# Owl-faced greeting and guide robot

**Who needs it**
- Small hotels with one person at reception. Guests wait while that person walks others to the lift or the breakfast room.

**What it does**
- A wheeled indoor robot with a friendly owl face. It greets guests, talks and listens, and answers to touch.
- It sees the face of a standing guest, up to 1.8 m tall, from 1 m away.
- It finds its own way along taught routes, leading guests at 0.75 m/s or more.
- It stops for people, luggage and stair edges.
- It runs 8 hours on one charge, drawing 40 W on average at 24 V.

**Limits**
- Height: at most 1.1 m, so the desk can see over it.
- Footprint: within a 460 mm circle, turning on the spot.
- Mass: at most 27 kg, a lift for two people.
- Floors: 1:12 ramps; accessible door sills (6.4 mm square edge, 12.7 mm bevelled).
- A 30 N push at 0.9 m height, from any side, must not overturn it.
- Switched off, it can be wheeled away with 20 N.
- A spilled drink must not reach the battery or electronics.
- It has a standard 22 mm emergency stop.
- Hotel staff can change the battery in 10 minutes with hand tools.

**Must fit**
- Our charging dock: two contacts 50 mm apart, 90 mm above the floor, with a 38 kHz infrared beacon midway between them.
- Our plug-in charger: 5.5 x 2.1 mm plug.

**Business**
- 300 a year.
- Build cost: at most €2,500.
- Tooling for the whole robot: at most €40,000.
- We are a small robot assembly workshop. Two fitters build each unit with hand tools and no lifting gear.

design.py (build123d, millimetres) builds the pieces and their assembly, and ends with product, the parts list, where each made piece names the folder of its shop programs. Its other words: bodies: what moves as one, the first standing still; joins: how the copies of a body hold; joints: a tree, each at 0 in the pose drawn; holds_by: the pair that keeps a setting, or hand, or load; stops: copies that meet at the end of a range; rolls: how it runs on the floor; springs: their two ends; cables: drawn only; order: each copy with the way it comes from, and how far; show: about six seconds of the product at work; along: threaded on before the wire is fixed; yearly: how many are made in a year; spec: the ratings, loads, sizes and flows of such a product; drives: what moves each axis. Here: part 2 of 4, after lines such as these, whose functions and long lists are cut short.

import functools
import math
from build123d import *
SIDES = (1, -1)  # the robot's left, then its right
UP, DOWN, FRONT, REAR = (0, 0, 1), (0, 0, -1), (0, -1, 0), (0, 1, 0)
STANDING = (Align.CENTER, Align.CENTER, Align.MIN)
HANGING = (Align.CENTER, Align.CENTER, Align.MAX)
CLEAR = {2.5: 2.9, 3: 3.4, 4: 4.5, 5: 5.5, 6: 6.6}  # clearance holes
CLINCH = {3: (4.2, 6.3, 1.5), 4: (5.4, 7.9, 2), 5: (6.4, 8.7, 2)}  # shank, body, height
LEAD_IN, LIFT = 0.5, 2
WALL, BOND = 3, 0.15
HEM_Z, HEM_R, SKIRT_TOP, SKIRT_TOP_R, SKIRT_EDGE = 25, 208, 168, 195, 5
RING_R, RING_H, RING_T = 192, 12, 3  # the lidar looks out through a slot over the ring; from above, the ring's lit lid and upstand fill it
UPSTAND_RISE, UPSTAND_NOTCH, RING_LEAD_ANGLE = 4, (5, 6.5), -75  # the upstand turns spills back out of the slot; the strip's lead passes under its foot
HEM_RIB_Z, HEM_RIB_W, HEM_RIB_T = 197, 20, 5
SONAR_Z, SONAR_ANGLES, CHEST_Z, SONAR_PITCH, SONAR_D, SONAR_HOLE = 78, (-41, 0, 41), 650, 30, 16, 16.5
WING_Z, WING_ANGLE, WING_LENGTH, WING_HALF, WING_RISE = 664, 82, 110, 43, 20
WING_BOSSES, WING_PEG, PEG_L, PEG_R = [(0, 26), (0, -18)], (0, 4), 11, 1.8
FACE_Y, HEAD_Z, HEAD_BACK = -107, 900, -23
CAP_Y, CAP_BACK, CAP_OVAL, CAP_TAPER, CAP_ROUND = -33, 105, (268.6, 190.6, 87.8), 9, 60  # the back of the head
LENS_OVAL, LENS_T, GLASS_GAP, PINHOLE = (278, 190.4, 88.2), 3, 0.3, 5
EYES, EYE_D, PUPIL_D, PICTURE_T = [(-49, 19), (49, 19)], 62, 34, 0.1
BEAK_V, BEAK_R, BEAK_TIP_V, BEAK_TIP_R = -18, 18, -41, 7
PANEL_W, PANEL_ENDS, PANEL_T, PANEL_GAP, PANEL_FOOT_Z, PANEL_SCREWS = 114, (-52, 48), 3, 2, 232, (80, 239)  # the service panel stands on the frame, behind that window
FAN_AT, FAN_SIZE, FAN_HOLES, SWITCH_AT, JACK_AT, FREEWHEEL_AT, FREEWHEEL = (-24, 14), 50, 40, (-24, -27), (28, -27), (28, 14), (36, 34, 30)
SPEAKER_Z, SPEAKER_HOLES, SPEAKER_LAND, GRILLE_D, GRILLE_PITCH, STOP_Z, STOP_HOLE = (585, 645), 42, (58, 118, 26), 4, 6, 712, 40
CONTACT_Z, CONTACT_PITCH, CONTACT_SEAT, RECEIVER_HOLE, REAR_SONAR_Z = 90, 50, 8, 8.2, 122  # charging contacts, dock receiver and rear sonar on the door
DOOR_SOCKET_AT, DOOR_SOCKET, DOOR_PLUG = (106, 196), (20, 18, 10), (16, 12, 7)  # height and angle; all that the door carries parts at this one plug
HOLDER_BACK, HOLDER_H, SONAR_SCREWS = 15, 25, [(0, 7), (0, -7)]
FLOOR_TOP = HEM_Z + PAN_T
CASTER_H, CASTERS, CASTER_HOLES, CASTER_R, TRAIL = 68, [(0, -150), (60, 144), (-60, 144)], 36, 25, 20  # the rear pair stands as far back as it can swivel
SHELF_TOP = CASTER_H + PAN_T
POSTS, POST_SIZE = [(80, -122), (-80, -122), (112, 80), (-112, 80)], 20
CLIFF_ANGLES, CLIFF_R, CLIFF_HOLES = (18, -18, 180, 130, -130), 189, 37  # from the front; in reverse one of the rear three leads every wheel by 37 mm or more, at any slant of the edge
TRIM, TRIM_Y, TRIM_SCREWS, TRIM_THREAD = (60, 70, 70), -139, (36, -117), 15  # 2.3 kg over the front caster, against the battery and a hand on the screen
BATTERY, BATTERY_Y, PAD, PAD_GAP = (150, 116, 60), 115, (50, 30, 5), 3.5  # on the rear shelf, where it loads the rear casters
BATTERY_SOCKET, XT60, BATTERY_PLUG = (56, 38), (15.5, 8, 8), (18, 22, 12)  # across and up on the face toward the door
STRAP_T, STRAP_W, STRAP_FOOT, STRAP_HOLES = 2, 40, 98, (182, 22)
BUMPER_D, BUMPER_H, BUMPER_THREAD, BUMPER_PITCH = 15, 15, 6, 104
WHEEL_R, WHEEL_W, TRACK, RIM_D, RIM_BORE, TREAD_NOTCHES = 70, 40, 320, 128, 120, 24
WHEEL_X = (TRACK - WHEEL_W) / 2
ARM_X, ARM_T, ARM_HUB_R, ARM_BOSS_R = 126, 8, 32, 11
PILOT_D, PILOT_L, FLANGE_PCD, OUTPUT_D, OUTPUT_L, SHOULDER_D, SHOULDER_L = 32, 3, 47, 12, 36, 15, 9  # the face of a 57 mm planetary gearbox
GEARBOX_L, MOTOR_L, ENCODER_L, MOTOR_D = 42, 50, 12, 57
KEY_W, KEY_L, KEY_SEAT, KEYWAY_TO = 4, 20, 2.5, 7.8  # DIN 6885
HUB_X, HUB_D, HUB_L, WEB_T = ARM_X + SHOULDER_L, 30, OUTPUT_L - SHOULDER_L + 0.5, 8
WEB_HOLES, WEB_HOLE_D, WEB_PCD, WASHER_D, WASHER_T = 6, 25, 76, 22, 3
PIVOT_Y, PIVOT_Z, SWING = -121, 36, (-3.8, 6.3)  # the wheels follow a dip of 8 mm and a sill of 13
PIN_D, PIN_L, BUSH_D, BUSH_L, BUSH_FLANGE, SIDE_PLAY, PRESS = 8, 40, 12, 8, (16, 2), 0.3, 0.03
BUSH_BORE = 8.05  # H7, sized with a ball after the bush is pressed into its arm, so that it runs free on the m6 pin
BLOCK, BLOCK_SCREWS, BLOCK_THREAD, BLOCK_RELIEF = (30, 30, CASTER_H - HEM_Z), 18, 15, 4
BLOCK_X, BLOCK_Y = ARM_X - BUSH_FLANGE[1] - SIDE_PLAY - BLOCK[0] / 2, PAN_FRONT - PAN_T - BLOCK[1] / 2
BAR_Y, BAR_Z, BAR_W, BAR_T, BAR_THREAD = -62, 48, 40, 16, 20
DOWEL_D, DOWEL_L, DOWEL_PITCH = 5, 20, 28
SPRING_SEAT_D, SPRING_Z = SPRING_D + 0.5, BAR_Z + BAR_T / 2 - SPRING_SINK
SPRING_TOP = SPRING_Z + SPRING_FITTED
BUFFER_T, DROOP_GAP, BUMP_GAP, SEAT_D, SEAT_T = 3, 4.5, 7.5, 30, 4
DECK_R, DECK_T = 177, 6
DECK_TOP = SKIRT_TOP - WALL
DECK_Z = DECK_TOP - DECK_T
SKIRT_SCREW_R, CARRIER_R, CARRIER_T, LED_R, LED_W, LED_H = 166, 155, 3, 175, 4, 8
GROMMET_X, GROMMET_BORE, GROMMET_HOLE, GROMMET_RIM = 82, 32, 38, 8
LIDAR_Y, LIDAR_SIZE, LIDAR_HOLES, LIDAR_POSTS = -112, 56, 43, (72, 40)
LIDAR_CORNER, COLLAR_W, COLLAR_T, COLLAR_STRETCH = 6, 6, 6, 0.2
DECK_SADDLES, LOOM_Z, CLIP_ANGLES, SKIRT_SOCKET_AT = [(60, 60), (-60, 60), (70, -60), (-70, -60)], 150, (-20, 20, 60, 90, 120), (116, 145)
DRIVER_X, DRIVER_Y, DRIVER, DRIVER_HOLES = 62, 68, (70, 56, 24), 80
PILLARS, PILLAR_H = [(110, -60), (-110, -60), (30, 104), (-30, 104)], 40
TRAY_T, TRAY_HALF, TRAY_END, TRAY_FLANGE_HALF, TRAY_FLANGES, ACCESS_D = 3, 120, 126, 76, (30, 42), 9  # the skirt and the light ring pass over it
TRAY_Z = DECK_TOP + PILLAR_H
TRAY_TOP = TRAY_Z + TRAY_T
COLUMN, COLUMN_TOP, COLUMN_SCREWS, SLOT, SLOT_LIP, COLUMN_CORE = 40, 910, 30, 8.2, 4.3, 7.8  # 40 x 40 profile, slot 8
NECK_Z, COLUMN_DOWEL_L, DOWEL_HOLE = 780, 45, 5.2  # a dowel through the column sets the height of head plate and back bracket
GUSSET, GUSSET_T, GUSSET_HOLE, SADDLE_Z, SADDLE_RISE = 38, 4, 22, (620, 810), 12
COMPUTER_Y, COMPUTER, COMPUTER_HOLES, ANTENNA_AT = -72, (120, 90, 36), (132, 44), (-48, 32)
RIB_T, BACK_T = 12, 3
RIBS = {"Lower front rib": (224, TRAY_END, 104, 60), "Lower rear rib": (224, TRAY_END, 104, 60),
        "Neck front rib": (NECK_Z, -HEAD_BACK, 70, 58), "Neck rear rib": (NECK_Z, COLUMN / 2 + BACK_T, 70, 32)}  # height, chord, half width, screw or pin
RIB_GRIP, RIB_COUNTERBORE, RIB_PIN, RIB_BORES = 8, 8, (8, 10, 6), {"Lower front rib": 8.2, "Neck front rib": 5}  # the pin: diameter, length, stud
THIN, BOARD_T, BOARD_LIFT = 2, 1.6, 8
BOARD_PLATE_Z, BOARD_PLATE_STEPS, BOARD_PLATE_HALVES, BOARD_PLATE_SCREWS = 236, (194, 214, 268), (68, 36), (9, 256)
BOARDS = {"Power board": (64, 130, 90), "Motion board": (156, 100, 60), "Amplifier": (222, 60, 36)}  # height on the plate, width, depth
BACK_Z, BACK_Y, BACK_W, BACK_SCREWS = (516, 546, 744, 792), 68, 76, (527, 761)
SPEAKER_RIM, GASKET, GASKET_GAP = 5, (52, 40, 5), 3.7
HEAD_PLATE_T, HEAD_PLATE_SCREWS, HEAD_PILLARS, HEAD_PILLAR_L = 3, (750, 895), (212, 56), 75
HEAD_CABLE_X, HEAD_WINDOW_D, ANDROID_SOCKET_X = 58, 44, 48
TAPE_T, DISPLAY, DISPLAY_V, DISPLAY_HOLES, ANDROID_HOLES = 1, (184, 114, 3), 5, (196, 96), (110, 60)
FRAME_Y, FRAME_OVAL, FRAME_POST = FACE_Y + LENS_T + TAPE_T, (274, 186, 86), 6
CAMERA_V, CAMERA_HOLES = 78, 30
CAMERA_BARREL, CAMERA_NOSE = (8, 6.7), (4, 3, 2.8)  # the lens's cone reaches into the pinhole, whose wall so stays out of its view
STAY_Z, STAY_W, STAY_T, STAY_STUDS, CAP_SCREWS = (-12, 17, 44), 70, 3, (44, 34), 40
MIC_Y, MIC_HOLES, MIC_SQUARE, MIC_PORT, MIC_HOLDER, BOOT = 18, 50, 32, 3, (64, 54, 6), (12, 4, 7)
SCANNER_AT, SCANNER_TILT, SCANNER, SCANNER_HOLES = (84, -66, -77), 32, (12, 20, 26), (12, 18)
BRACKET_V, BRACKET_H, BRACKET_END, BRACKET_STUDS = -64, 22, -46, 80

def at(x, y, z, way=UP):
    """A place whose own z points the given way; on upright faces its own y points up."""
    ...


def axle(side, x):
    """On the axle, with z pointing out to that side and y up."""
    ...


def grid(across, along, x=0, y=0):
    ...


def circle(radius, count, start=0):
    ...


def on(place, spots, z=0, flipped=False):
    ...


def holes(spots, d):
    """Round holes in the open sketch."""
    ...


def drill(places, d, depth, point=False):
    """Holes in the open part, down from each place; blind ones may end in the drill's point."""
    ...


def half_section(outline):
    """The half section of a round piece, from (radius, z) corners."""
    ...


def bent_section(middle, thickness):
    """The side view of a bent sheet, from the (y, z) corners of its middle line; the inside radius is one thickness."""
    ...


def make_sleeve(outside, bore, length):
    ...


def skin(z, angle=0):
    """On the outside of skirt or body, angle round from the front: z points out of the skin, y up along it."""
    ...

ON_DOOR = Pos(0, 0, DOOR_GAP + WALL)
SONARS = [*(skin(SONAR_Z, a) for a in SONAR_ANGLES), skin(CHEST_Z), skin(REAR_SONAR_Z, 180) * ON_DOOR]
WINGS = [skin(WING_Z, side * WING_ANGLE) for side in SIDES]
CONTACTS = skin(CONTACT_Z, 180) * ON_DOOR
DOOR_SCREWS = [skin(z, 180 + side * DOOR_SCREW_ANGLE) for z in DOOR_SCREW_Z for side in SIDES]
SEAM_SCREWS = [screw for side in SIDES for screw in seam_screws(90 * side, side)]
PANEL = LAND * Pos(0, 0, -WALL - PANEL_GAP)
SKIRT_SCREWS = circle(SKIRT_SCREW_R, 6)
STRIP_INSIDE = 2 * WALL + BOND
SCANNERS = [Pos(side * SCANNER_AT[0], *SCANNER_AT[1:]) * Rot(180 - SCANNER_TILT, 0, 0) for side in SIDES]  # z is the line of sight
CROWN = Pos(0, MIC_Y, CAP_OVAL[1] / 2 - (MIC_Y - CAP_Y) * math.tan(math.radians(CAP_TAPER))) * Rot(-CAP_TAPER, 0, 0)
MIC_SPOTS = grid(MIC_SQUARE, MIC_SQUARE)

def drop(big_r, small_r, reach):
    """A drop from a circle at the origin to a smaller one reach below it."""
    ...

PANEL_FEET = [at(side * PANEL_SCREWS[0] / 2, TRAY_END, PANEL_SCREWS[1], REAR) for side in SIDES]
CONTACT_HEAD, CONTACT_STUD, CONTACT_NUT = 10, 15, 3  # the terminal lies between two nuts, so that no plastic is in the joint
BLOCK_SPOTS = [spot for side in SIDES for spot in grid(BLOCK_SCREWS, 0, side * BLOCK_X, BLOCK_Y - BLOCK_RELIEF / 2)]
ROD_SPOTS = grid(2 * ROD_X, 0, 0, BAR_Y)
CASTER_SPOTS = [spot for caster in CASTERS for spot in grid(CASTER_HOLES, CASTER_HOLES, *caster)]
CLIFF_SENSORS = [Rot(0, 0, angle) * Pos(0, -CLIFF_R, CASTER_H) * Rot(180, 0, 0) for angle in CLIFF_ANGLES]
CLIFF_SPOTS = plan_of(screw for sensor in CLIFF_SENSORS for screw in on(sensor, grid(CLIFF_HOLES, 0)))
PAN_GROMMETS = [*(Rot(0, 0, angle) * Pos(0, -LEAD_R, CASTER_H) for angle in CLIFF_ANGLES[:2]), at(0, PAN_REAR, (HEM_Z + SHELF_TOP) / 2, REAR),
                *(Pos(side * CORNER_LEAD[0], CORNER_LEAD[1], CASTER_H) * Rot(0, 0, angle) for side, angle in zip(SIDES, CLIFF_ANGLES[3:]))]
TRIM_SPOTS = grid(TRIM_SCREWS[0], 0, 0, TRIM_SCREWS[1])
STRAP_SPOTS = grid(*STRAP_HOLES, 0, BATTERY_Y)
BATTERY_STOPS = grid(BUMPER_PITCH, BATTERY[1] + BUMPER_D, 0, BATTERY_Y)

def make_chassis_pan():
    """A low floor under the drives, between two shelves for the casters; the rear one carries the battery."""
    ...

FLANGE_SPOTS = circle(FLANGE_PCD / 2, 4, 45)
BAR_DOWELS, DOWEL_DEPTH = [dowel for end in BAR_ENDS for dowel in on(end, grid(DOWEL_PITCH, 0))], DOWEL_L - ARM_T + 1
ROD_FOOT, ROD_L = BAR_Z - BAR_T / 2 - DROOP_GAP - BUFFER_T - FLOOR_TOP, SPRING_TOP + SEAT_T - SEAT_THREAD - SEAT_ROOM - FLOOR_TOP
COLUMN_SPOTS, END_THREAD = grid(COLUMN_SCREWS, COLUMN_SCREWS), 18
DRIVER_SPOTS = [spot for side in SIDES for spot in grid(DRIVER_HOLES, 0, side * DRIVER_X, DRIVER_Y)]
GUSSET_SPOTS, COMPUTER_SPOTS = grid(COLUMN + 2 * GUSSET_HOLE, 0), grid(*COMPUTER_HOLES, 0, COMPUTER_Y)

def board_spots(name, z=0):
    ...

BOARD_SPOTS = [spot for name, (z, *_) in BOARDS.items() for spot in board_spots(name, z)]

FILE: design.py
def make_board_plate():
    (shoulder, neck, top), (wide, narrow) = BOARD_PLATE_STEPS, BOARD_PLATE_HALVES
    with BuildPart() as plate:
        with BuildSketch() as plan:
            Polygon((-wide, 0), (wide, 0), (wide, shoulder), (narrow, neck), (narrow, top), (-narrow, top), (-narrow, neck), (-wide, shoulder), align=None)
            fillet(plan.vertices(), 5)
            holes(BOARD_SPOTS, CLINCH[3][0])
            holes([(0, z) for z in BOARD_PLATE_SCREWS], CLEAR[5])
        extrude(amount=THIN)
    return plate.part


def bare_board(name):
    with BuildPart() as board:
        with BuildSketch():
            Rectangle(*BOARDS[name][1:])
            holes(board_spots(name), 3.2)
        extrude(amount=BOARD_T)
    return board.part


def make_power_board():
    return bare_board("Power board")


def make_motion_board():
    return bare_board("Motion board")


def back_line():
    foot, face = COLUMN / 2 + BACK_T / 2, BACK_Y - BACK_T / 2
    low, high, top = (z - BACK_Z[0] for z in BACK_Z[1:])
    return [(foot, 0), (foot, low), (face, low), (face, high), (foot, high), (foot, top)]


SPEAKER_SPOTS = [spot for z in SPEAKER_Z for spot in grid(SPEAKER_HOLES, SPEAKER_HOLES, 0, z)]


def make_back_bracket():
    """It carries the speakers and the stop button, and holds the rear half at the neck."""
    z, chord, _, screw = RIBS["Neck rear rib"]
    with BuildPart() as bracket:
        extrude(bent_section(back_line(), BACK_T), BACK_W / 2, both=True)
        with BuildSketch(at(0, COLUMN / 2, z - BACK_Z[0], REAR)):
            RectangleRounded(2 * screw + 22, 2 * (BACK_Z[3] - z), 4)
        extrude(amount=BACK_T)
        foot, face = at(0, chord, -BACK_Z[0], REAR), at(0, BACK_Y, -BACK_Z[0], REAR)
        drill(on(foot, [(0, height) for height in BACK_SCREWS]), CLEAR[5], BACK_T)
        drill(on(foot, grid(2 * screw, 0, 0, z)), CLINCH[4][0], BACK_T)
        drill(on(foot, [(0, z)]), DOWEL_HOLE, BACK_T)
        drill(on(face, [(0, height) for height in SPEAKER_Z]), 42, BACK_T)
        drill(on(face, SPEAKER_SPOTS), CLINCH[3][0], BACK_T)
        drill(on(face, [(0, STOP_Z)]), 22.3, BACK_T)  # IEC 60947-5-1, 22 mm
    return bracket.part


def make_speaker_gasket():
    """The rear half squeezes it by a quarter, so that the sound leaves by the grille only."""
    return make_sleeve(*GASKET)


def make_head_plate():
    """It stands on the column's front and holds the head and the front half's neck."""
    z, _, _, screw = RIBS["Neck front rib"]
    with BuildPart() as plate:
        with BuildSketch() as plan:
            Rectangle(HEAD_PILLARS[0] + 22, 88)
            Rectangle(56, HEAD_Z - HEAD_PLATE_SCREWS[0] + 12, align=(Align.CENTER, Align.MAX))
            with Locations((0, z - HEAD_Z)):
                Rectangle(2 * screw + 20, 24)
            fillet(plan.vertices(), 6)
            holes(grid(*HEAD_PILLARS) + grid(2 * screw, 0, 0, z - HEAD_Z), CLEAR[4])
            holes([(0, height - HEAD_Z) for height in HEAD_PLATE_SCREWS], CLEAR[5])
            holes([(0, z - HEAD_Z)], DOWEL_HOLE)
            holes(grid(2 * HEAD_CABLE_X, 0), GROMMET_HOLE)
            holes(grid(STAY_STUDS[0], 0, 0, STAY_STUDS[1]), 4)
        extrude(amount=HEAD_PLATE_T)
    return plate.part


def stay_line():
    foot, tail, shelf = STAY_T / 2 - COLUMN / 2, CAP_BACK - WALL - STAY_T / 2, STAY_Z[1] - STAY_T / 2
    return [(foot, STAY_Z[2]), (foot, shelf), (tail, shelf), (tail, STAY_Z[0])]


def make_cap_stay():
    """It reaches back from the head plate and takes the cap's screws."""
    with BuildPart() as stay:
        extrude(bent_section(stay_line(), STAY_T), STAY_W / 2, both=True)
        drill(on(at(0, -COLUMN / 2, 0, FRONT), grid(STAY_STUDS[0], 0, 0, STAY_STUDS[1])), CLEAR[4], STAY_T)
        drill(on(at(0, CAP_BACK - WALL, 0, REAR), grid(CAP_SCREWS, 0)), CLINCH[4][0], STAY_T)
    return stay.part


FRAME_SPOTS = grid(*DISPLAY_HOLES, 0, DISPLAY_V) + grid(CAMERA_HOLES, 0, 0, CAMERA_V)
BRACKET_SPOTS = grid(BRACKET_STUDS, 0, 0, BRACKET_V)


def frame_plan():
    with BuildSketch() as plan:
        RectangleRounded(*FRAME_OVAL)
        with Locations((0, DISPLAY_V)):
            RectangleRounded(DISPLAY[0] + 1, DISPLAY[1] + 1, 1, mode=Mode.SUBTRACT)
        holes([(0, CAMERA_V)], 9)
    return plan.sketch


def make_display_frame():
    with BuildPart() as frame:
        extrude(frame_plan(), THIN)
        drill(on(Pos(), FRAME_SPOTS, THIN), CLINCH[3][0], THIN)
        drill(on(Pos(), grid(*HEAD_PILLARS) + BRACKET_SPOTS, THIN), 4, THIN)
    return frame.part


def make_face_tape():
    with BuildPart() as tape:
        extrude(frame_plan(), TAPE_T)
    return tape.part


BRACKET = Pos(0, FRAME_Y + THIN, BRACKET_V) * Plane((0, 0, 0), x_dir=UP, z_dir=REAR).location
SCANNER_SCREWS = [scanner * at(side * SCANNER[0] / 2, v, -SCANNER_HOLES[1], (side, 0, 0)) for side, scanner in zip(SIDES, SCANNERS) for _, v in grid(0, SCANNER_HOLES[0])]


def bracket_line():
    leg, end = SCANNER_AT[0] - (SCANNER[0] + THIN) / 2, BRACKET_END - FRAME_Y - THIN
    return [(-leg, end), (-leg, THIN / 2), (leg, THIN / 2), (leg, end)]


def make_scanner_bracket():
    """It lies on the back of the display frame and holds a floor scanner on each leg."""
    with BuildPart() as bracket:
        extrude(bent_section(bracket_line(), THIN), BRACKET_H / 2, both=True)
        drill(on(Pos(), grid(0, BRACKET_STUDS), THIN), CLEAR[4], THIN)
        drill([BRACKET.inverse() * screw for screw in SCANNER_SCREWS], CLINCH[3][0], SCANNER[0] + THIN)
    return bracket.part



HEADS = {"ISO4762": {4: (7, 4, 3), 5: (8.5, 5, 4)}, "ISO7380": {3: (5.7, 1.65, 2), 4: (7.6, 2.2, 2.5), 5: (9.5, 2.75, 3), 6: (10.5, 3.3, 4)},
         "ISO7045": {2.5: (5, 2.1, 0), 3: (5.6, 2.4, 0)}, "TAPPING": {2.9: (5.5, 2.4, 0)}, "ISO10642": {3: (6.72, 1.86, 2)}}  # across, high, key


@functools.cache
def make_screw(name):
    standard, size = name.split()
    d, length = map(float, size.lstrip("M").split("x"))
    across, high, key = HEADS[standard][d]
    crown = [(across / 2, 0.9 * high), (0.45 * across, high)] if standard == "ISO4762" else [(across / 2, 0.2 * high), (0.44 * across, 0.6 * high), (0.33 * across, high)]
    tip = [(0.1 * d, -length), (d / 2, 0.8 * d - length)] if standard == "TAPPING" else [(0.38 * d, -length), (d / 2, 0.12 * d - length)]
    head = [(d / 2, -high), (across / 2, 0), (0, 0)] if standard == "ISO10642" else [(d / 2, 0), (across / 2, 0), *crown, (0, high)]
    with BuildPart() as screw:
        revolve(half_section([(0, -length), *tip, *head]), Axis.Z)
        with BuildSketch(Plane.XY.offset(head[-1][1])):
            if key:
                RegularPolygon(key / 2, 6, major_radius=False)
            else:
                Rectangle(0.5 * across, 0.6)
                Rectangle(0.6, 0.5 * across)
        extrude(amount=-0.55 * high, mode=Mode.SUBTRACT)
    return screw.part


def make_nut(d, flats, height, collar=0):
    with BuildPart() as nut:
        with BuildSketch():
            RegularPolygon(flats / 2, 6, major_radius=False)
        extrude(amount=height)
        Cylinder(0.46 * flats, height + collar, align=STANDING)
        drill([Pos(0, 0, height + collar)], d, height + collar)
    return nut.part


def make_clinch_nut(d):
    shank, body, height = CLINCH[d]
    with BuildPart() as nut:
        revolve(half_section([(d / 2, -0.9), (shank / 2, -0.9), (shank / 2, 0), (body / 2, 0), (body / 2, height), (d / 2, height)]), Axis.Z)
    return nut.part


def make_insert():
    with BuildPart() as insert:
        revolve(half_section([(2, 0), (2.5, 0), (2.5, -8), (2, -8)]), Axis.Z)
    return insert.part


def make_stud(d, length):
    with BuildPart() as stud:
        revolve(half_section([(0, 0), (d / 2, 0), (d / 2, length - 0.12 * d), (0.38 * d, length), (0, length)]), Axis.Z)
    return stud.part


def make_rib_pin():
    d, length, stud = RIB_PIN
    with BuildPart() as pin:
        revolve(half_section([(0, -stud), (1.6, -stud), (2, 0.4 - stud), (2, 0), (d / 2, 0), (d / 2, length - 3), (d / 2 - 1.5, length), (0, length)]), Axis.Z)
        with BuildSketch(Plane.XY.offset(length)):
            RegularPolygon(1.5, 6, major_radius=False)
        extrude(amount=-3, mode=Mode.SUBTRACT)
    return pin.part


def make_dowel(d, length):
    with BuildPart() as dowel:
        Cylinder(d / 2, length, align=STANDING)
        chamfer(dowel.edges().filter_by(GeomType.CIRCLE), 0.1 * d)
    return dowel.part


def make_pillar(d, flats, length, male=True):
    """A hexagon spacer with a thread in its top, and a stud or a second thread below."""
    with BuildPart() as pillar:
        with BuildSketch():
            RegularPolygon(flats / 2, 6, major_radius=False)
        extrude(amount=length)
        drill([Pos(0, 0, length)], d, 12)
        if male:
            Cylinder(d / 2, 6, align=HANGING)
        else:
            drill([at(0, 0, 0, DOWN)], d, 12)
    return pillar.part


def make_slot_nut():
    with BuildPart() as nut:
        with BuildSketch(Plane.XZ):
            Polygon((-3.9, -1), (-3.9, -SLOT_LIP), (-6.8, -SLOT_LIP), (-6.8, -7), (-4, -9.5), (4, -9.5), (6.8, -7), (6.8, -SLOT_LIP), (3.9, -SLOT_LIP), (3.9, -1), align=None)
        extrude(amount=8, both=True)
        drill([Pos()], 5, 10)
    return nut.part


def make_gusset():
    with BuildPart() as gusset:
        with BuildSketch(Plane.XZ):
            Polygon((0, 0), (GUSSET, 0), (GUSSET, GUSSET_T), (GUSSET_T, GUSSET), (0, GUSSET), align=None)
        extrude(amount=14, both=True)
        with Locations((GUSSET_T, 0, GUSSET_T)):
            Box(GUSSET, 22, GUSSET, align=(Align.MIN, Align.CENTER, Align.MIN), mode=Mode.SUBTRACT)
        drill([Pos(GUSSET_HOLE, 0, GUSSET_T), at(GUSSET_T, 0, GUSSET_HOLE, (1, 0, 0))], CLEAR[5], GUSSET_T)
    return gusset.part


def make_grommet(bore, hole, panel, rim=2):
    inner, neck, lip = bore / 2, hole / 2, hole / 2 + 2
    with BuildPart() as grommet:
        revolve(half_section([(inner, -2), (lip, -2), (lip, 0), (neck, 0), (neck, panel), (lip, panel), (lip, panel + rim), (inner, panel + rim)]), Axis.Z)
    return grommet.part


def make_lid_plug():
    neck = ACCESS_D / 2
    with BuildPart() as plug:
        revolve(half_section([(0, -RING_T - 1.2), (neck - 0.5, -RING_T - 1.2), (neck + 0.4, -RING_T), (neck, -RING_T), (neck, 0), (neck + 1.5, 0), (neck + 1, 0.8), (0, 0.8)]), Axis.Z)
    return plug.part


MOTOR_LEAD, ENCODER_LEAD = (MOTOR_D / 2 + 4, 12 - GEARBOX_L - MOTOR_L), (25, -GEARBOX_L - MOTOR_L - ENCODER_L / 2)


def make_gearmotor_case():
    """Gearbox, motor and encoder cap in a row, behind the mounting face; two ball bearings in the gearbox carry the output and the wheel."""
    with BuildPart() as case:
        Cylinder(MOTOR_D / 2, GEARBOX_L, align=HANGING)
        Cylinder(PILOT_D / 2 - 0.02, PILOT_L, align=STANDING)
        chamfer(case.edges().group_by(Axis.Z)[-1], LEAD_IN)
        with BuildSketch(Plane.XY.offset(-GEARBOX_L)):
            RectangleRounded(MOTOR_D, MOTOR_D, 14)
        extrude(amount=-MOTOR_L)
        with Locations((0, 0, -GEARBOX_L - MOTOR_L)):
            Cylinder(22, ENCODER_L, align=HANGING)
        for (y, z), d in ((MOTOR_LEAD, 12), (ENCODER_LEAD, 8)):
            with Locations(at(0, y, z, REAR)):
                Cylinder(d / 2, 8, align=HANGING)
        drill([Pos(0, 0, PILOT_L)], SHOULDER_D + 0.06, 18)
        drill([Pos(0, 0, -15)], 40.4, 6.2)
        drill(on(Pos(), FLANGE_SPOTS), 5, 12)
    return case.part


def make_gearmotor_output():
    """The last planet carrier with its shouldered, keyed and tapped shaft."""
    radius = OUTPUT_D / 2 - 0.01
    with BuildPart() as output:
        revolve(half_section([(0, -21.1), (20, -21.1), (20, -15.1), (SHOULDER_D / 2, -15.1), (SHOULDER_D / 2, SHOULDER_L), (radius, SHOULDER_L),
                              (radius, OUTPUT_L - LEAD_IN), (radius - LEAD_IN, OUTPUT_L), (0, OUTPUT_L)]), Axis.Z)
        with BuildSketch(at(OUTPUT_D / 2 - KEY_SEAT, 0, (SHOULDER_L + OUTPUT_L) / 2, (1, 0, 0))):
            SlotOverall(KEY_L, KEY_W - 0.02, rotation=90)
        extrude(amount=KEY_W)
        drill([Pos(0, 0, OUTPUT_L)], 4, 12)
    return output.part


def make_wheel_rim():
    """The cast centre of the bought wheel."""
    inner, outer, bore = HUB_X - WHEEL_X, HUB_X + HUB_L - WHEEL_X, OUTPUT_D / 2
    with BuildPart() as rim:
        revolve(half_section([(RIM_BORE / 2, 0), (RIM_D / 2, 0), (RIM_D / 2, WHEEL_W), (RIM_BORE / 2, WHEEL_W), (RIM_BORE / 2, outer), (bore, outer), (bore, inner + LEAD_IN),
                              (bore + LEAD_IN, inner), (HUB_D / 2, inner), (HUB_D / 2, outer - WEB_T), (RIM_BORE / 2, outer - WEB_T)]), Axis.Z)
        with Locations((0, 0, inner)):
            Box(KEYWAY_TO, KEY_W, HUB_L, align=(Align.MIN, Align.CENTER, Align.MIN), mode=Mode.SUBTRACT)
        drill(on(Pos(), circle(WEB_PCD / 2, WEB_HOLES), WHEEL_W), WEB_HOLE_D, WHEEL_W)
    return rim.part


def make_tyre():
    """The bought wheel's tread, vulcanised on its centre."""
    with BuildPart() as tyre:
        add(make_sleeve(2 * WHEEL_R, RIM_D, WHEEL_W))
        fillet(tyre.edges().filter_by(GeomType.CIRCLE).group_by(SortBy.RADIUS)[-1], 3)
        for z in (0, WHEEL_W):
            with Locations((0, 0, z)):
                with PolarLocations(WHEEL_R, TREAD_NOTCHES, start_angle=7.5):
                    Box(4, 3, 24, mode=Mode.SUBTRACT)
    return tyre.part


def make_bush():
    """Sold s7 outside, for an H7 hole. Pressing closes its bore, which is therefore sized last, in the arm."""
    bore, outside, flange_r, flange_t = BUSH_BORE / 2, BUSH_D / 2 + 0.02, BUSH_FLANGE[0] / 2, BUSH_FLANGE[1]
    end = flange_t - BUSH_L
    with BuildPart() as bush:
        revolve(half_section([(bore, end), (outside - 0.3, end), (outside, end + LEAD_IN), (outside, 0), (flange_r, 0), (flange_r, flange_t), (bore, flange_t)]), Axis.Z)
    return bush.part


CASTER_PLATE_T = 2.5


def make_caster_plate():
    with BuildPart() as plate:
        with BuildSketch(Plane.XY.offset(CASTER_H)):
            RectangleRounded(CASTER_HOLES + 12, CASTER_HOLES + 12, 5)
            holes(grid(CASTER_HOLES, CASTER_HOLES), CLEAR[5])
        extrude(amount=-CASTER_PLATE_T)
        revolve(half_section([(0, 53), (8, 53), (8, 55.9), (4, 55.9), (4, 61), (16, 61), (16, CASTER_H - 1), (0, CASTER_H - 1)]), Axis.Z)
    return plate.part


def make_caster_fork():
    with BuildPart() as fork:
        with BuildSketch(Plane.YZ):
            Polygon((-10, 58), (-10, 52), (TRAIL - 6, CASTER_R - 4), (TRAIL + 6, CASTER_R + 1), (14, 58), align=None)
            with Locations((TRAIL, CASTER_R)):
                Circle(7.5)
        extrude(amount=12, both=True)
        Box(20, 80, 56, align=STANDING, mode=Mode.SUBTRACT)
        add(Pos(0, 0, 56) * make_sleeve(32, 8.1, 4.95))
        drill([Pos(0, 0, 61)], 8.1, 6)
        with Locations((0, TRAIL, CASTER_R)):
            Cylinder(3, 25, rotation=(0, 90, 0))
    return fork.part


def make_caster_wheel():
    with BuildPart() as wheel:
        Cylinder(CASTER_R, 18)
        fillet(wheel.edges().filter_by(GeomType.CIRCLE), 4)
        Cylinder(7, 19.6)
        Hole(3.04)
    return wheel.part


BATTERY_MOUTH = at(BATTERY_SOCKET[0], BATTERY[1] / 2, BATTERY_SOCKET[1], REAR)


def make_battery():
    with BuildPart() as battery:
        Box(*BATTERY, align=STANDING)
        fillet(battery.edges().filter_by(Axis.Y), 5)
        with Locations(BATTERY_MOUTH):
            Box(*XT60, align=HANGING, mode=Mode.SUBTRACT)  # XT60
    return battery.part


def make_battery_plug():
    """Its lead leaves upward; it is gripped by its sides, in the open doorway."""
    with BuildPart() as plug:
        Box(*BATTERY_PLUG, align=STANDING)
        fillet(plug.edges().filter_by(Axis.Z), 2)
        Box(XT60[0], XT60[1] + PRESS, XT60[2], align=HANGING)
    return plug.part


def make_bumper():
    with BuildPart() as bumper:
        Cylinder(BUMPER_D / 2, BUMPER_H, align=STANDING)
        fillet(bumper.edges().group_by(Axis.Z)[-1], 2)
        Cylinder(2, BUMPER_THREAD, align=HANGING)
    return bumper.part


def make_driver():
    """The encoder plugs into its front; supply, motor and bus into its top."""
    with BuildPart() as driver:
        Box(*DRIVER, align=STANDING)
        with Locations((0, 0, DRIVER[2])):
            with GridLocations(7, 0, 9, 1):
                Box(4, DRIVER[1], 4, align=HANGING, mode=Mode.SUBTRACT)
        with Locations((0, -DRIVER[1] / 2, DRIVER[2] / 2)):
            Box(56, 8, 10)
        with Locations((0, DRIVER[1] / 2 - 8, DRIVER[2])):
            Box(44, 10, 12)
        with BuildSketch():
            RectangleRounded(DRIVER_HOLES + 9, 24, 3)
            holes(grid(DRIVER_HOLES, 0), CLEAR[4])
        extrude(amount=2)
    return driver.part


COMPUTER_SOCKETS = {"motion": (-1, 5, 18), "supply": (-1, 20, 10), "lidar": (-1, 33, 20), "head": (1, 20, 14)}  # side, along, up


def make_computer():
    with BuildPart() as computer:
        with BuildSketch():
            RectangleRounded(*COMPUTER[:2], 5)
        extrude(amount=COMPUTER[2])
        with Locations((0, 0, COMPUTER[2])):
            with GridLocations(8, 0, 10, 1):
                Box(5, COMPUTER[1], 9, align=HANGING, mode=Mode.SUBTRACT)
        with BuildSketch():
            RectangleRounded(COMPUTER_HOLES[0] + 10, COMPUTER_HOLES[1] + 12, 3)
            holes(grid(*COMPUTER_HOLES), CLEAR[4])
        extrude(amount=2)
        drill(on(Pos(), [ANTENNA_AT], COMPUTER[2]), 6, 8)
        with Locations(*[(side * COMPUTER[0] / 2, y, z) for side, y, z in COMPUTER_SOCKETS.values()]):
            Box(4, 13, 7, mode=Mode.SUBTRACT)
    return computer.part


def make_antenna():
    with BuildPart() as antenna:
        revolve(half_section([(0, -6), (3, -6), (3, 0), (5, 0), (5, 22), (3, 78), (0, 80)]), Axis.Z)
    return antenna.part


def make_lidar():
    """Its beam lies 30 above its foot."""
    with BuildPart() as lidar:
        with BuildSketch():
            RectangleRounded(LIDAR_SIZE, LIDAR_SIZE, LIDAR_CORNER)
        extrude(amount=23)
        Cylinder(22, 41, align=STANDING)
        fillet(lidar.edges().group_by(Axis.Z)[-1], 3)
        drill(on(Pos(), grid(LIDAR_HOLES, LIDAR_HOLES), flipped=True), 2.5, 6)
    return lidar.part


SONAR_SOCKET = (15, 10, -HOLDER_BACK - BOARD_T - 2.2)


def make_sonar():
    with BuildPart() as sonar:
        with BuildSketch(Plane.XY.offset(-HOLDER_BACK)):
            Rectangle(50, 22)
            holes(SONAR_SCREWS, 3.2)
        extrude(amount=-BOARD_T)
        with Locations(*on(Pos(), grid(SONAR_PITCH, 0), -HOLDER_BACK)):
            Cylinder(SONAR_D / 2, HOLDER_BACK - 1.3, align=STANDING)
        drill(on(Pos(), grid(SONAR_PITCH, 0), -1.3), SONAR_D - 3, 1)
        with Locations(SONAR_SOCKET):
            Box(10, 6, 4.4, align=(Align.CENTER, Align.MAX, Align.CENTER))
    return sonar.part


CLIFF_SOCKET = (0, -11.5, 5)


def make_cliff_sensor():
    with BuildPart() as sensor:
        with BuildSketch():
            SlotCenterToCenter(CLIFF_HOLES, 7.5)
            holes(grid(CLIFF_HOLES, 0), 3.2)
        extrude(amount=1.5)
        Box(29.5, 13, 13.5, align=STANDING)
        drill(on(Pos(), grid(19, 0), 13.5), 7, 1)
        with Locations(CLIFF_SOCKET):
            Box(10, 6, 5, align=(Align.CENTER, Align.MIN, Align.CENTER))
    return sensor.part


def make_floor_scanner():
    """Its window faces z, its socket the other way."""
    with BuildPart() as scanner:
        Box(*SCANNER, align=HANGING)
        fillet(scanner.edges().filter_by(Axis.X), 2)
        drill([Pos()], 8, 0.5)
        drill([at(SCANNER[0] / 2, v, -SCANNER_HOLES[1], (1, 0, 0)) for _, v in grid(0, SCANNER_HOLES[0])], 3.2, SCANNER[0])
        with Locations((0, 0, -SCANNER[2])):
            Box(5, 9, 6)
    return scanner.part


RECEIVER_L = 21


def make_dock_receiver():
    with BuildPart() as receiver:
        revolve(half_section([(0, -RECEIVER_L), (4, -RECEIVER_L), (4, 0), (5.5, 0), (5.5, 1), (2.5, 1.5), (0, 1.5)]), Axis.Z)
    return receiver.part


def make_ring_terminal():
    with BuildPart() as terminal:
        with BuildSketch():
            Circle(5.8)
            Rectangle(5, 16, align=(Align.CENTER, Align.MIN))
            holes([(0, 0)], 6.4)
        extrude(amount=0.8)
        with Locations(at(0, 9, 2, REAR)):
            Cylinder(2, 7, align=STANDING)
    return terminal.part


def make_amplifier():
    with BuildPart() as amplifier:
        add(bare_board("Amplifier"))
        with Locations((0, 0, BOARD_T)):
            Box(16, 16, 10, align=STANDING)
            with GridLocations(34, 14, 2, 2):
                Box(8, 7, 7, align=STANDING)
    return amplifier.part


SPEAKER_CAN_R = 20.5


def make_speaker():
    """A closed can shuts in the back wave."""
    with BuildPart() as speaker:
        with BuildSketch():
            RectangleRounded(53, 53, 5)
            holes(grid(SPEAKER_HOLES, SPEAKER_HOLES), CLEAR[3])
        extrude(amount=2)
        revolve(half_section([(0, -38), (SPEAKER_CAN_R, -38), (SPEAKER_CAN_R, 1), (GASKET[0] / 2, 1), (GASKET[0] / 2, SPEAKER_RIM), (0, SPEAKER_RIM)]), Axis.Z)
        with Locations((0, 0, SPEAKER_RIM)):
            Cone(7, GASKET[1] / 2, 8, align=HANGING, mode=Mode.SUBTRACT)
    return speaker.part


def make_stop_base():
    with BuildPart() as base:
        revolve(half_section([(0, -14), (11, -14), (11, 0), (19, 0), (19, 21), (8, 21), (8, 10), (0, 10)]), Axis.Z)
    return base.part


def make_stop_mushroom():
    with BuildPart() as mushroom:
        Cylinder(19, 10, align=STANDING)
        fillet(mushroom.edges().group_by(Axis.Z)[-1], 6)
        Cylinder(8, 11, align=HANGING)
    return mushroom.part


def make_stop_contacts():
    with BuildPart() as block:
        Box(30, 34, 38, align=HANGING)
        drill([Pos()], 22, 14)
    return block.part


def make_fan():
    with BuildPart() as fan:
        with BuildSketch():
            RectangleRounded(FAN_SIZE, FAN_SIZE, 4)
            holes(grid(FAN_HOLES, FAN_HOLES), CLEAR[3])
            holes([(0, 0)], FAN_SIZE - 3)
            Circle(11)
        extrude(amount=-10)
        with Locations((0, 0, -5)):
            with PolarLocations(17, 7):
                Box(14.5, 8, 1, rotation=(35, 0, 0))
    return fan.part


def make_fan_guard():
    with BuildPart() as guard:
        with BuildSketch():
            for turn in (45, -45):
                SlotCenterToCenter(FAN_HOLES * math.sqrt(2), 2, rotation=turn)
            with Locations(*grid(FAN_HOLES, FAN_HOLES)):
                Circle(3.5)
            holes(grid(FAN_HOLES, FAN_HOLES), CLEAR[3])
        extrude(amount=1)
        for across in (16, 30, 44):
            add(make_sleeve(across, across - 3, 1))
    return guard.part


def make_cable_saddle():
    with BuildPart() as saddle:
        Box(28, 20, 2, align=STANDING)
        with BuildSketch(Plane.XZ):
            with Locations((0, SADDLE_RISE)):
                RectangleRounded(21, 21, 4)
                RectangleRounded(18, 18, 3, mode=Mode.SUBTRACT)
        extrude(amount=3, both=True)
    return saddle.part


def make_cable_clip():
    with BuildPart() as clip:
        Box(14, 20, 1.5, align=STANDING)
        with Locations((0, 0, 0.5)):
            Box(6, 14, 6, align=STANDING)
        with Locations((0, 0, 1.5)):
            Box(6, 11, 3.6, align=STANDING, mode=Mode.SUBTRACT)
    return clip.part


def make_skirt_socket():
    """The skirt's three sonar leads end in its top; the chassis's lead plugs in from below."""
    with BuildPart() as socket:
        Box(14, 24, 10, align=STANDING)
        with Locations((0, -12, 5.5)):
            Box(11, 4, 6, mode=Mode.SUBTRACT)
    return socket.part


DOOR_MOUTH, DOOR_NOSE = Pos(0, DOOR_SOCKET[1] / 2, DOOR_SOCKET[2] / 2), (14, 8, 5)


def make_door_socket():
    """The leads of both contacts, the rear sonar and the dock receiver end in its side; the chassis's plug comes from above."""
    with BuildPart() as socket:
        Box(*DOOR_SOCKET, align=STANDING)
        with Locations(DOOR_MOUTH):
            Box(*DOOR_NOSE, align=(Align.CENTER, Align.MAX, Align.CENTER), mode=Mode.SUBTRACT)
    return socket.part

def make_door_plug():
    with BuildPart() as plug:
        Box(*DOOR_PLUG, align=(Align.CENTER, Align.MIN, Align.CENTER))
        Box(DOOR_NOSE[0], DOOR_NOSE[1], DOOR_NOSE[2] + PRESS, align=(Align.CENTER, Align.MAX, Align.CENTER))
    return plug.part


FREEWHEEL_BUSH = 9


def make_freewheel_switch():
    with BuildPart() as switch:
        Box(*FREEWHEEL, align=HANGING)
        Cylinder(6, FREEWHEEL_BUSH, align=STANDING)
        with Locations(Pos(0, 0, FREEWHEEL_BUSH - 3) * Rot(-11, 0, 0)):
            Cone(2, 2.5, 15, align=STANDING)
    return switch.part


def make_rocker_switch():
    with BuildPart() as switch:
        Box(21, 15, 2, align=STANDING)
        Box(19, 12.7, 11, align=HANGING)
        Box(7.8, 4.8, 17.1, align=HANGING)
        with BuildSketch(Plane.XZ):
            Polygon((-8.3, 2), (8.3, 2), (8.3, 5.1), (-8.3, 2.2), align=None)
        extrude(amount=5, both=True)
    return switch.part


def make_jack():
    with BuildPart() as jack:
        revolve(half_section([(0, -13), (3.25, -13), (3.25, -8), (4, -8), (4, 0), (5, 0), (5, 2), (2.8, 2), (2.8, -7), (1, -7), (1, 0), (0, 0)]), Axis.Z)
    return jack.part


ANDROID_LIFT, PANEL_PROUD = 7, TAPE_T + LENS_T - PICTURE_T


def make_display():
    """Seen from behind: the panel with its touch glass, four ears, and four posts for the Android board."""
    with BuildPart() as display:
        with BuildSketch(Plane.XY.offset(1)):
            RectangleRounded(*DISPLAY)
        extrude(amount=-1 - FRAME_POST - PANEL_PROUD)
        with BuildSketch():
            with GridLocations(0, DISPLAY_HOLES[1], 1, 2):
                RectangleRounded(DISPLAY_HOLES[0] + 8, 9, 3)
            holes(grid(*DISPLAY_HOLES), CLEAR[3])
        extrude(amount=1)
        with GridLocations(*ANDROID_HOLES, 2, 2):
            Cylinder(3, ANDROID_LIFT, align=STANDING)
        drill(on(Pos(), grid(*ANDROID_HOLES), ANDROID_LIFT), 3, 6)
    return display.part


def make_eye_picture():
    return make_sleeve(EYE_D, PUPIL_D, PICTURE_T)


def make_beak_picture():
    with BuildPart() as beak:
        extrude(drop(BEAK_R, BEAK_TIP_R, BEAK_V - BEAK_TIP_V), PICTURE_T)
    return beak.part


def make_android_board():
    with BuildPart() as board:
        with BuildSketch():
            RectangleRounded(ANDROID_HOLES[0] + 8, ANDROID_HOLES[1] + 8, 3)
            holes(grid(*ANDROID_HOLES), 3.2)
        extrude(amount=BOARD_T)
        with Locations((0, 0, BOARD_T)):
            Box(30, 30, 2, align=STANDING)
            with GridLocations(4.8, 0, 7, 1):
                Box(1.2, 30, 10, align=STANDING)
        with Locations(*on(Pos(), grid(2 * ANDROID_SOCKET_X, 0, 0, -DISPLAY_V), BOARD_T)):
            Box(16, 18, 10, align=STANDING)
    return board.part


def make_camera():
    with BuildPart() as camera:
        with BuildSketch():
            RectangleRounded(CAMERA_HOLES + 8, 14, 2)
            holes(grid(CAMERA_HOLES, 0), 3.2)
        extrude(amount=BOARD_T)
        Cylinder(CAMERA_BARREL[0] / 2, CAMERA_BARREL[1], align=HANGING)
        with Locations((0, 0, -CAMERA_BARREL[1])):
            Cone(CAMERA_NOSE[1] / 2, CAMERA_NOSE[0] / 2, CAMERA_NOSE[2], align=HANGING)
    return camera.part


def make_microphones():
    with BuildPart() as array:
        with BuildSketch():
            Circle(30)
            holes(grid(MIC_HOLES, 0), 3.2)
        extrude(amount=-BOARD_T)
        with Locations(*MIC_SPOTS):
            Cylinder(1.8, 1, align=STANDING)
        with Locations((0, -22, -BOARD_T)):
            Box(10, 6, 4, align=HANGING)
    return array.part


# ---------------------------------------------------------------- where every copy lies

def axles(x):
    return [axle(side, x) for side in SIDES]


def across(x, y, z, way=1):
    """On both sides, with z pointing out (or in)."""
    return [at(side * x, y, z, (side * way, 0, 0)) for side in SIDES]


def level(z, spots, flipped=False):
    return on(Pos(), spots, z, flipped)


def face(y, way=FRONT):
    return at(0, y, HEAD_Z, way)


def rib_screws(name, y, way):
    return [at(side * RIBS[name][3], y, RIBS[name][0], way) for side in SIDES]


def wing_screw(wing, v):
    """On the inside of the seam strip, under one of a wing's bosses."""
    rise = (WINGS[0].inverse() * skin(WING_Z + v, WING_ANGLE)).position.Z
    return wing * Pos(0, v, rise - STRIP_INSIDE - 0.05) * Rot(180, 0, 0)


def in_skirt(z, angle):
    """On the skirt's inside, with z pointing in and y up."""
    return skin(z, angle) * Pos(0, 0, -WALL - BOND) * Rot(0, 180, 0)


FORKS = [Pos(x, y) * Rot(0, 0, turn) for (x, y), turn in zip(CASTERS, (180, 0, 0))]
BOARD_PLATE = at(0, COLUMN / 2, BOARD_PLATE_Z, REAR)
BOARD_AT = {name: BOARD_PLATE * Pos(0, z, BOARD_LIFT) for name, (z, *_) in BOARDS.items()}
BACK_FACE, COLUMN_REAR, COLUMN_FRONT = at(0, BACK_Y, 0, REAR), at(0, COLUMN / 2, 0, REAR), at(0, -COLUMN / 2, 0, FRONT)
STOP = BACK_FACE * Pos(0, STOP_Z)
SCREEN = face(FRAME_Y + FRAME_POST, REAR) * Pos(0, DISPLAY_V)
LIDAR = Pos(0, LIDAR_Y, DECK_Z)
PACK = Pos(0, BATTERY_Y, SHELF_TOP)
IN_DOOR = in_skirt(*DOOR_SOCKET_AT) * Pos(0, 0, -WALL)
UNDER_SHELF = [(0, 70), (0, 144)]  # two clips keep the middle cliff sensor's lead above the casters
GUSSET_NUTS = [at(side * COLUMN / 2, 0, TRAY_TOP + GUSSET_HOLE, (side, 0, 0)) for side in SIDES]
BOARD_PLATE_NUTS = on(BOARD_PLATE, [(0, z) for z in BOARD_PLATE_SCREWS])
BACK_NUTS, HEAD_PLATE_NUTS = on(COLUMN_REAR, [(0, z) for z in BACK_SCREWS]), on(COLUMN_FRONT, [(0, z) for z in HEAD_PLATE_SCREWS])
STUD_SPOTS = grid(STAY_STUDS[0], 0, 0, STAY_STUDS[1])
HEAD, BAR_AT = Pos(0, 0, HEAD_Z), Pos(0, BAR_Y, BAR_Z)
MICROPHONES = HEAD * CROWN * Pos(0, 0, -WALL - BOND - MIC_HOLDER[2])
PICTURE = face(FRAME_Y - PANEL_PROUD)

PLACES = {
    "Chassis pan": [Pos()],
    "Caster plate": level(0, CASTERS), "Caster fork": FORKS, "Caster wheel": [fork * at(0, TRAIL, CASTER_R, (1, 0, 0)) for fork in FORKS],
    "Caster stud": level(SHELF_TOP, CASTER_SPOTS, True), "Caster nut": level(CASTER_H - CASTER_PLATE_T, CASTER_SPOTS, True),
    "Cliff sensor": CLIFF_SENSORS, "Cliff screw": level(CASTER_H - 1.5, CLIFF_SPOTS, True), "Pan grommet": PAN_GROMMETS,
    "Trim weight": [Pos(0, TRIM_Y, SHELF_TOP)], "Trim screw": level(CASTER_H, TRIM_SPOTS, True),
    "Pivot block": level(HEM_Z, grid(2 * BLOCK_X, 0, 0, BLOCK_Y)), "Block screw": level(SHELF_TOP, BLOCK_SPOTS), "Pivot pin": across(BLOCK_X - BLOCK[0] / 2, PIVOT_Y, PIVOT_Z),
    "Spring rod": level(FLOOR_TOP, ROD_SPOTS), "Floor screw": level(HEM_Z, ROD_SPOTS, True),
    "Buffer": level(FLOOR_TOP + ROD_FOOT, ROD_SPOTS) + level(SPRING_Z + BUMP_GAP, ROD_SPOTS),
    "Spring": level(SPRING_Z, ROD_SPOTS), "Spring seat": level(SPRING_TOP, ROD_SPOTS), "Spring nut": level(SPRING_TOP + SEAT_T, ROD_SPOTS),
    "Cross bar": [BAR_AT], "Bar dowel": [BAR_AT * dowel * Pos(0, 0, ARM_T - DOWEL_L) for dowel in BAR_DOWELS], "Bar screw": across(ARM_X + ARM_T, BAR_Y, BAR_Z),
    "Swing arm": [axle(1, ARM_X), axle(1, -ARM_X - ARM_T)], "Pivot bush": across(ARM_X, PIVOT_Y, PIVOT_Z, -1),
    "Gearmotor": axles(ARM_X), "Gearmotor output": axles(ARM_X), "Motor screw": [screw for arm in axles(ARM_X + ARM_T) for screw in on(arm, FLANGE_SPOTS)],
    "Wheel rim": axles(WHEEL_X), "Tyre": axles(WHEEL_X), "Wheel washer": axles(HUB_X + HUB_L), "Wheel screw": axles(HUB_X + HUB_L + WASHER_T),
    "Battery": [PACK], "Battery plug": [PACK * BATTERY_MOUTH], "Battery stop": level(SHELF_TOP, BATTERY_STOPS),
    "Battery pad": [*level(SHELF_TOP + BATTERY[2] + PAD_GAP, grid(BATTERY[0] / 2, 0, 0, BATTERY_Y), True),
                    *[pad * Rot(0, 0, 90) for pad in across(BATTERY[0] / 2 + PAD_GAP, BATTERY_Y, SHELF_TOP + BATTERY[2] / 2 + 1, -1)]],
    "Battery strap": [PACK * Rot(0, 0, 90)], "Strap stud": level(CASTER_H, STRAP_SPOTS), "Strap nut": level(SHELF_TOP + STRAP_T, STRAP_SPOTS),
    "Post": level(SHELF_TOP, POSTS), "Post screw": level(CASTER_H, POSTS, True), "Deck screw": level(DECK_TOP, POSTS),
    "Deck": [Pos(0, 0, DECK_Z)], "Deck grommet": level(DECK_Z, grid(2 * GROMMET_X, 0)),
    "Column": [Pos(0, 0, DECK_TOP)], "Column screw": level(DECK_Z, COLUMN_SPOTS, True), "Column dowel": [at(0, -COLUMN_DOWEL_L / 2, NECK_Z, REAR)],
    "Lidar plate": [LIDAR * Pos(0, 0, -THIN)], "Lidar shim": [LIDAR], "Lidar": [LIDAR * Pos(0, 0, THIN)], "Lidar collar": [LIDAR * Pos(0, 0, DECK_T)],
    "Lidar screw": on(LIDAR, grid(LIDAR_HOLES, LIDAR_HOLES), -THIN, True), "Lidar plate screw": on(LIDAR, grid(*LIDAR_POSTS), -THIN, True),
    "Motor driver": level(TRAY_TOP, grid(2 * DRIVER_X, 0, 0, DRIVER_Y)), "Driver screw": level(TRAY_TOP + 2, DRIVER_SPOTS), "Driver clinch nut": level(TRAY_Z, DRIVER_SPOTS, True),
    "Deck pillar": level(DECK_TOP, PILLARS), "Pillar screw": level(TRAY_TOP, PILLARS),
    "Skirt": [Pos()], "Skirt sonar holder": SONARS[:3] + SONARS[4:], "Chest sonar holder": SONARS[3:4], "Sonar": SONARS,
    "Cable clip": [in_skirt(LOOM_Z, angle) for angle in CLIP_ANGLES] + [clip * Rot(0, 0, 90) for clip in level(CASTER_H, UNDER_SHELF, True)], "Skirt socket": [in_skirt(*SKIRT_SOCKET_AT)],
    "Battery door": [Pos()], "Door screw": [screw * ON_DOOR for screw in DOOR_SCREWS], "Door nut": [screw * Pos(0, 0, -WALL) * Rot(180, 0, 0) for screw in DOOR_SCREWS],
    "Door socket": [IN_DOOR], "Door plug": [IN_DOOR * DOOR_MOUTH], "Dock receiver": [CONTACTS], "Receiver nut": on(CONTACTS, [(0, 0)], -HOLDER_BACK, True),
    "Sonar screw": [screw for sonar in SONARS for screw in on(sonar, SONAR_SCREWS, -HOLDER_BACK - BOARD_T, True)],
    "Contact block": [CONTACTS], "Charging contact": on(CONTACTS, grid(CONTACT_PITCH, 0), -CONTACT_SEAT),
    "Ring terminal": [p * Rot(0, 180, 0) for p in on(CONTACTS, grid(CONTACT_PITCH, 0), -HOLDER_BACK - CONTACT_NUT)],
    "Contact nut": [nut for z in (0, CONTACT_NUT + 0.8) for nut in on(CONTACTS, grid(CONTACT_PITCH, 0), -HOLDER_BACK - z, True)],
    "LED carrier": [Pos(0, 0, SKIRT_TOP)], "LED strip": [Pos(0, 0, SKIRT_TOP + CARRIER_T)], "Light ring": [Pos(0, 0, SKIRT_TOP)], "Ring lid": [Pos(0, 0, SKIRT_TOP + RING_H)],
    "Ring upstand": [Pos(0, 0, SKIRT_TOP + CARRIER_T) * Rot(0, 0, RING_LEAD_ANGLE)],
    "Skirt screw": level(SKIRT_TOP + CARRIER_T, SKIRT_SCREWS), "Lid plug": level(SKIRT_TOP + RING_H + RING_T, SKIRT_SCREWS),
    "Upper plate": [Pos(0, 0, TRAY_Z)], "Plate grommet": level(TRAY_Z, grid(2 * GROMMET_X, 0)), "Gusset clinch nut": level(TRAY_Z, GUSSET_SPOTS, True),
    "Computer": [Pos(0, COMPUTER_Y, TRAY_TOP)], "Computer screw": level(TRAY_TOP + 2, COMPUTER_SPOTS), "Computer clinch nut": level(TRAY_Z, COMPUTER_SPOTS, True),
    "Antenna": on(Pos(0, COMPUTER_Y, TRAY_TOP), [ANTENNA_AT], COMPUTER[2]),
    "Gusset": [Rot(0, 0, turn) * Pos(COLUMN / 2, 0, TRAY_TOP) for turn in (0, 180)], "Gusset screw": level(TRAY_TOP + GUSSET_T, GUSSET_SPOTS),
    "Slot nut": GUSSET_NUTS + BOARD_PLATE_NUTS + BACK_NUTS + HEAD_PLATE_NUTS,
    "Slot screw": [nut * Pos(0, 0, t) for nuts, t in ((GUSSET_NUTS, GUSSET_T), (BOARD_PLATE_NUTS, THIN), (BACK_NUTS, BACK_T), (HEAD_PLATE_NUTS, HEAD_PLATE_T)) for nut in nuts],
    "Board plate": [BOARD_PLATE], "Board standoff": on(BOARD_PLATE, BOARD_SPOTS), "Board screw": on(BOARD_PLATE, BOARD_SPOTS, BOARD_LIFT + BOARD_T),
    **{name: [place] for name, place in BOARD_AT.items()},
    "Back bracket": [Pos(0, 0, BACK_Z[0])], "Speaker": on(BACK_FACE, [(0, z) for z in SPEAKER_Z]), "Speaker gasket": on(BACK_FACE, [(0, z) for z in SPEAKER_Z], SPEAKER_RIM),
    "Speaker clinch nut": on(BACK_FACE, SPEAKER_SPOTS, -BACK_T, True), "Speaker screw": on(BACK_FACE, SPEAKER_SPOTS, 2),
    "Stop base": [STOP], "Stop mushroom": [STOP * Pos(0, 0, 25)], "Stop contacts": [STOP * Pos(0, 0, -BACK_T)],
    "Shell clinch nut": rib_screws("Lower front rib", TRAY_T - TRAY_END, REAR) + rib_screws("Lower rear rib", TRAY_END - TRAY_T, FRONT) + rib_screws("Neck rear rib", COLUMN / 2, FRONT),
    "Body front": [Pos()], "Body rear": [Pos()], "Hem rib": [Pos(0, 0, HEM_RIB_Z) * Rot(0, 0, turn) for turn in (180, 0)],
    "Seam strip": [Rot(0, 0, 90 * side) for side in SIDES], "Seam screw": SEAM_SCREWS, "Seam nut": [screw * Pos(0, 0, -STRIP_INSIDE - 0.05) * Rot(180, 0, 0) for screw in SEAM_SCREWS],
    **{name: [Pos(0, 0, z) * Rot(0, 0, 180 * ("front" in name))] for name, (z, *_) in RIBS.items()},
    "Rib pin": rib_screws("Lower front rib", -TRAY_END, FRONT),
    "Rib insert": rib_screws("Neck front rib", HEAD_BACK, REAR), "Front screw": rib_screws("Neck front rib", -COLUMN / 2, REAR),
    "Rear screw": [screw for name in ("Lower rear rib", "Neck rear rib") for screw in rib_screws(name, RIBS[name][1] + RIB_GRIP, REAR)],
    "Left wing": WINGS[:1], "Right wing": WINGS[1:], "Wing screw": [wing_screw(wing, v) for wing in WINGS for _, v in WING_BOSSES],
    "Service panel": [Pos()], "Panel screw": [foot * Pos(0, 0, PANEL_T) for foot in PANEL_FEET], "Panel clinch nut": [foot * Pos(0, 0, -TRAY_T) * Rot(180, 0, 0) for foot in PANEL_FEET],
    "Fan": on(PANEL, [FAN_AT], -PANEL_T), "Fan screw": on(PANEL, grid(FAN_HOLES, FAN_HOLES, *FAN_AT)), "Fan nut": on(PANEL, grid(FAN_HOLES, FAN_HOLES, *FAN_AT), -PANEL_T - 11, True),
    "Fan guard": on(PANEL, [FAN_AT], -PANEL_T - 10, True), "Cable saddle": [saddle for z in SADDLE_Z for saddle in across(COLUMN / 2, 0, z)] + level(DECK_Z, DECK_SADDLES, True),
    "Main switch": on(PANEL, [SWITCH_AT]), "Charging socket": on(PANEL, [JACK_AT]), "Socket nut": on(PANEL, [JACK_AT], -PANEL_T, True),
    "Freewheel switch": on(PANEL, [FREEWHEEL_AT], -PANEL_T), "Freewheel nut": on(PANEL, [FREEWHEEL_AT]), "Panel gasket": [PANEL],
    "Head plate": [face(-COLUMN / 2)], "Head grommet": on(face(-COLUMN / 2), grid(2 * HEAD_CABLE_X, 0)),
    "Stay stud": on(face(HEAD_BACK, REAR), STUD_SPOTS), "Stay nut": on(face(STAY_T - COLUMN / 2, REAR), STUD_SPOTS),
    "Cap stay": [HEAD], "Microphone holder": [MICROPHONES], "Microphone array": [MICROPHONES], "Microphone boot": on(MICROPHONES, MIC_SPOTS),
    "Microphone screw": on(MICROPHONES, grid(MIC_HOLES, 0), -BOARD_T, True),
    "Cap clinch nut": on(face(CAP_BACK - WALL - STAY_T), grid(CAP_SCREWS, 0)), "Cap screw": on(face(CAP_BACK, REAR), grid(CAP_SCREWS, 0)),
    "Head shell": [HEAD], "Head cap": [HEAD],
    "Display frame": [face(FRAME_Y + THIN)], "Frame standoff": on(face(FRAME_Y, REAR), FRAME_SPOTS), "Frame stud": on(face(FRAME_Y, REAR), grid(*HEAD_PILLARS) + BRACKET_SPOTS),
    "Scanner bracket": [HEAD * BRACKET], "Bracket nut": on(face(FRAME_Y + 2 * THIN, REAR), BRACKET_SPOTS), "Floor scanner": [HEAD * scanner for scanner in SCANNERS],
    "Scanner screw": [HEAD * screw for screw in SCANNER_SCREWS], "Scanner clinch nut": [HEAD * screw * Pos(0, 0, -SCANNER[0] - THIN) * Rot(180, 0, 0) for screw in SCANNER_SCREWS],
    "Head pillar": on(face(FRAME_Y + THIN, REAR), grid(*HEAD_PILLARS)), "Head screw": on(face(-COLUMN / 2, REAR), grid(*HEAD_PILLARS)),
    "Display": [SCREEN], "Display screw": on(SCREEN, grid(*DISPLAY_HOLES), 1),
    "Android board": [SCREEN * Pos(0, 0, ANDROID_LIFT)], "Android screw": on(SCREEN, grid(*ANDROID_HOLES), ANDROID_LIFT + BOARD_T),
    "Camera": on(face(FRAME_Y + FRAME_POST, REAR), [(0, CAMERA_V)]), "Camera screw": on(face(FRAME_Y + FRAME_POST, REAR), grid(CAMERA_HOLES, 0, 0, CAMERA_V), BOARD_T),
    "Face tape": [face(FRAME_Y)], "Face lens": [face(FACE_Y + LENS_T)],
    "Eye picture": on(PICTURE, EYES), "Beak picture": on(PICTURE, [(0, BEAK_V)]),
}

# Screws in the pan, the drives and the frame carry a locking patch
SCREWS = {
    "Cliff screw": "ISO7045 M3x4", "Block screw": "ISO7380 M5x16", "Floor screw": "ISO7380 M4x12", "Bar screw": "ISO7380 M6x25", "Motor screw": "ISO4762 M5x16", "Wheel screw": "ISO7380 M4x12",
    "Post screw": "ISO7380 M5x16", "Deck screw": "ISO7380 M5x20", "Column screw": "ISO7380 M5x20", "Door screw": "ISO7380 M3x10", "Seam screw": "ISO10642 M3x10",
    "Lidar screw": "ISO7045 M2.5x8", "Lidar plate screw": "ISO7380 M3x8", "Driver screw": "ISO7380 M4x8", "Pillar screw": "ISO7380 M4x12", "Sonar screw": "TAPPING 2.9x9.5",
    "Skirt screw": "ISO7380 M4x12", "Computer screw": "ISO7380 M4x8", "Gusset screw": "ISO7380 M5x12", "Slot screw": "ISO7380 M5x12", "Board screw": "ISO7045 M3x6",
    "Speaker screw": "ISO7380 M3x8", "Front screw": "ISO4762 M4x12", "Rear screw": "ISO4762 M4x16", "Wing screw": "TAPPING 2.9x16", "Panel screw": "ISO7380 M4x10",
    "Fan screw": "ISO7380 M3x20", "Microphone screw": "TAPPING 2.9x6.5", "Cap screw": "ISO7380 M4x10", "Head screw": "ISO7380 M4x12", "Display screw": "ISO7045 M3x6",
    "Android screw": "ISO7045 M3x6", "Camera screw": "ISO7045 M3x6", "Scanner screw": "ISO7380 M3x16", "Trim screw": "ISO7380 M5x16",
}


def copies(name, piece=None):
    """The piece at each of its places; screws are made from their size."""
    piece = piece or make_screw(SCREWS[name])
    return [place * piece for place in PLACES[name]]


if __name__ == "__main__":
    assembly = Compound(children=[
        *copies("Chassis pan", make_chassis_pan()),  # Chassis pan
        *copies("Caster plate", make_caster_plate()),  # Caster plate
        *copies("Caster fork", make_caster_fork()),  # Caster fork
        *copies("Caster wheel", make_caster_wheel()),  # Caster wheel
        *copies("Caster stud", make_stud(5, 15)),  # Caster stud
        *copies("Caster nut", make_nut(5, 8, 4.7, 1.5)),  # Caster nut
        *copies("Cliff sensor", make_cliff_sensor()),  # Cliff sensor
        *copies("Cliff screw"),  # Cliff screw
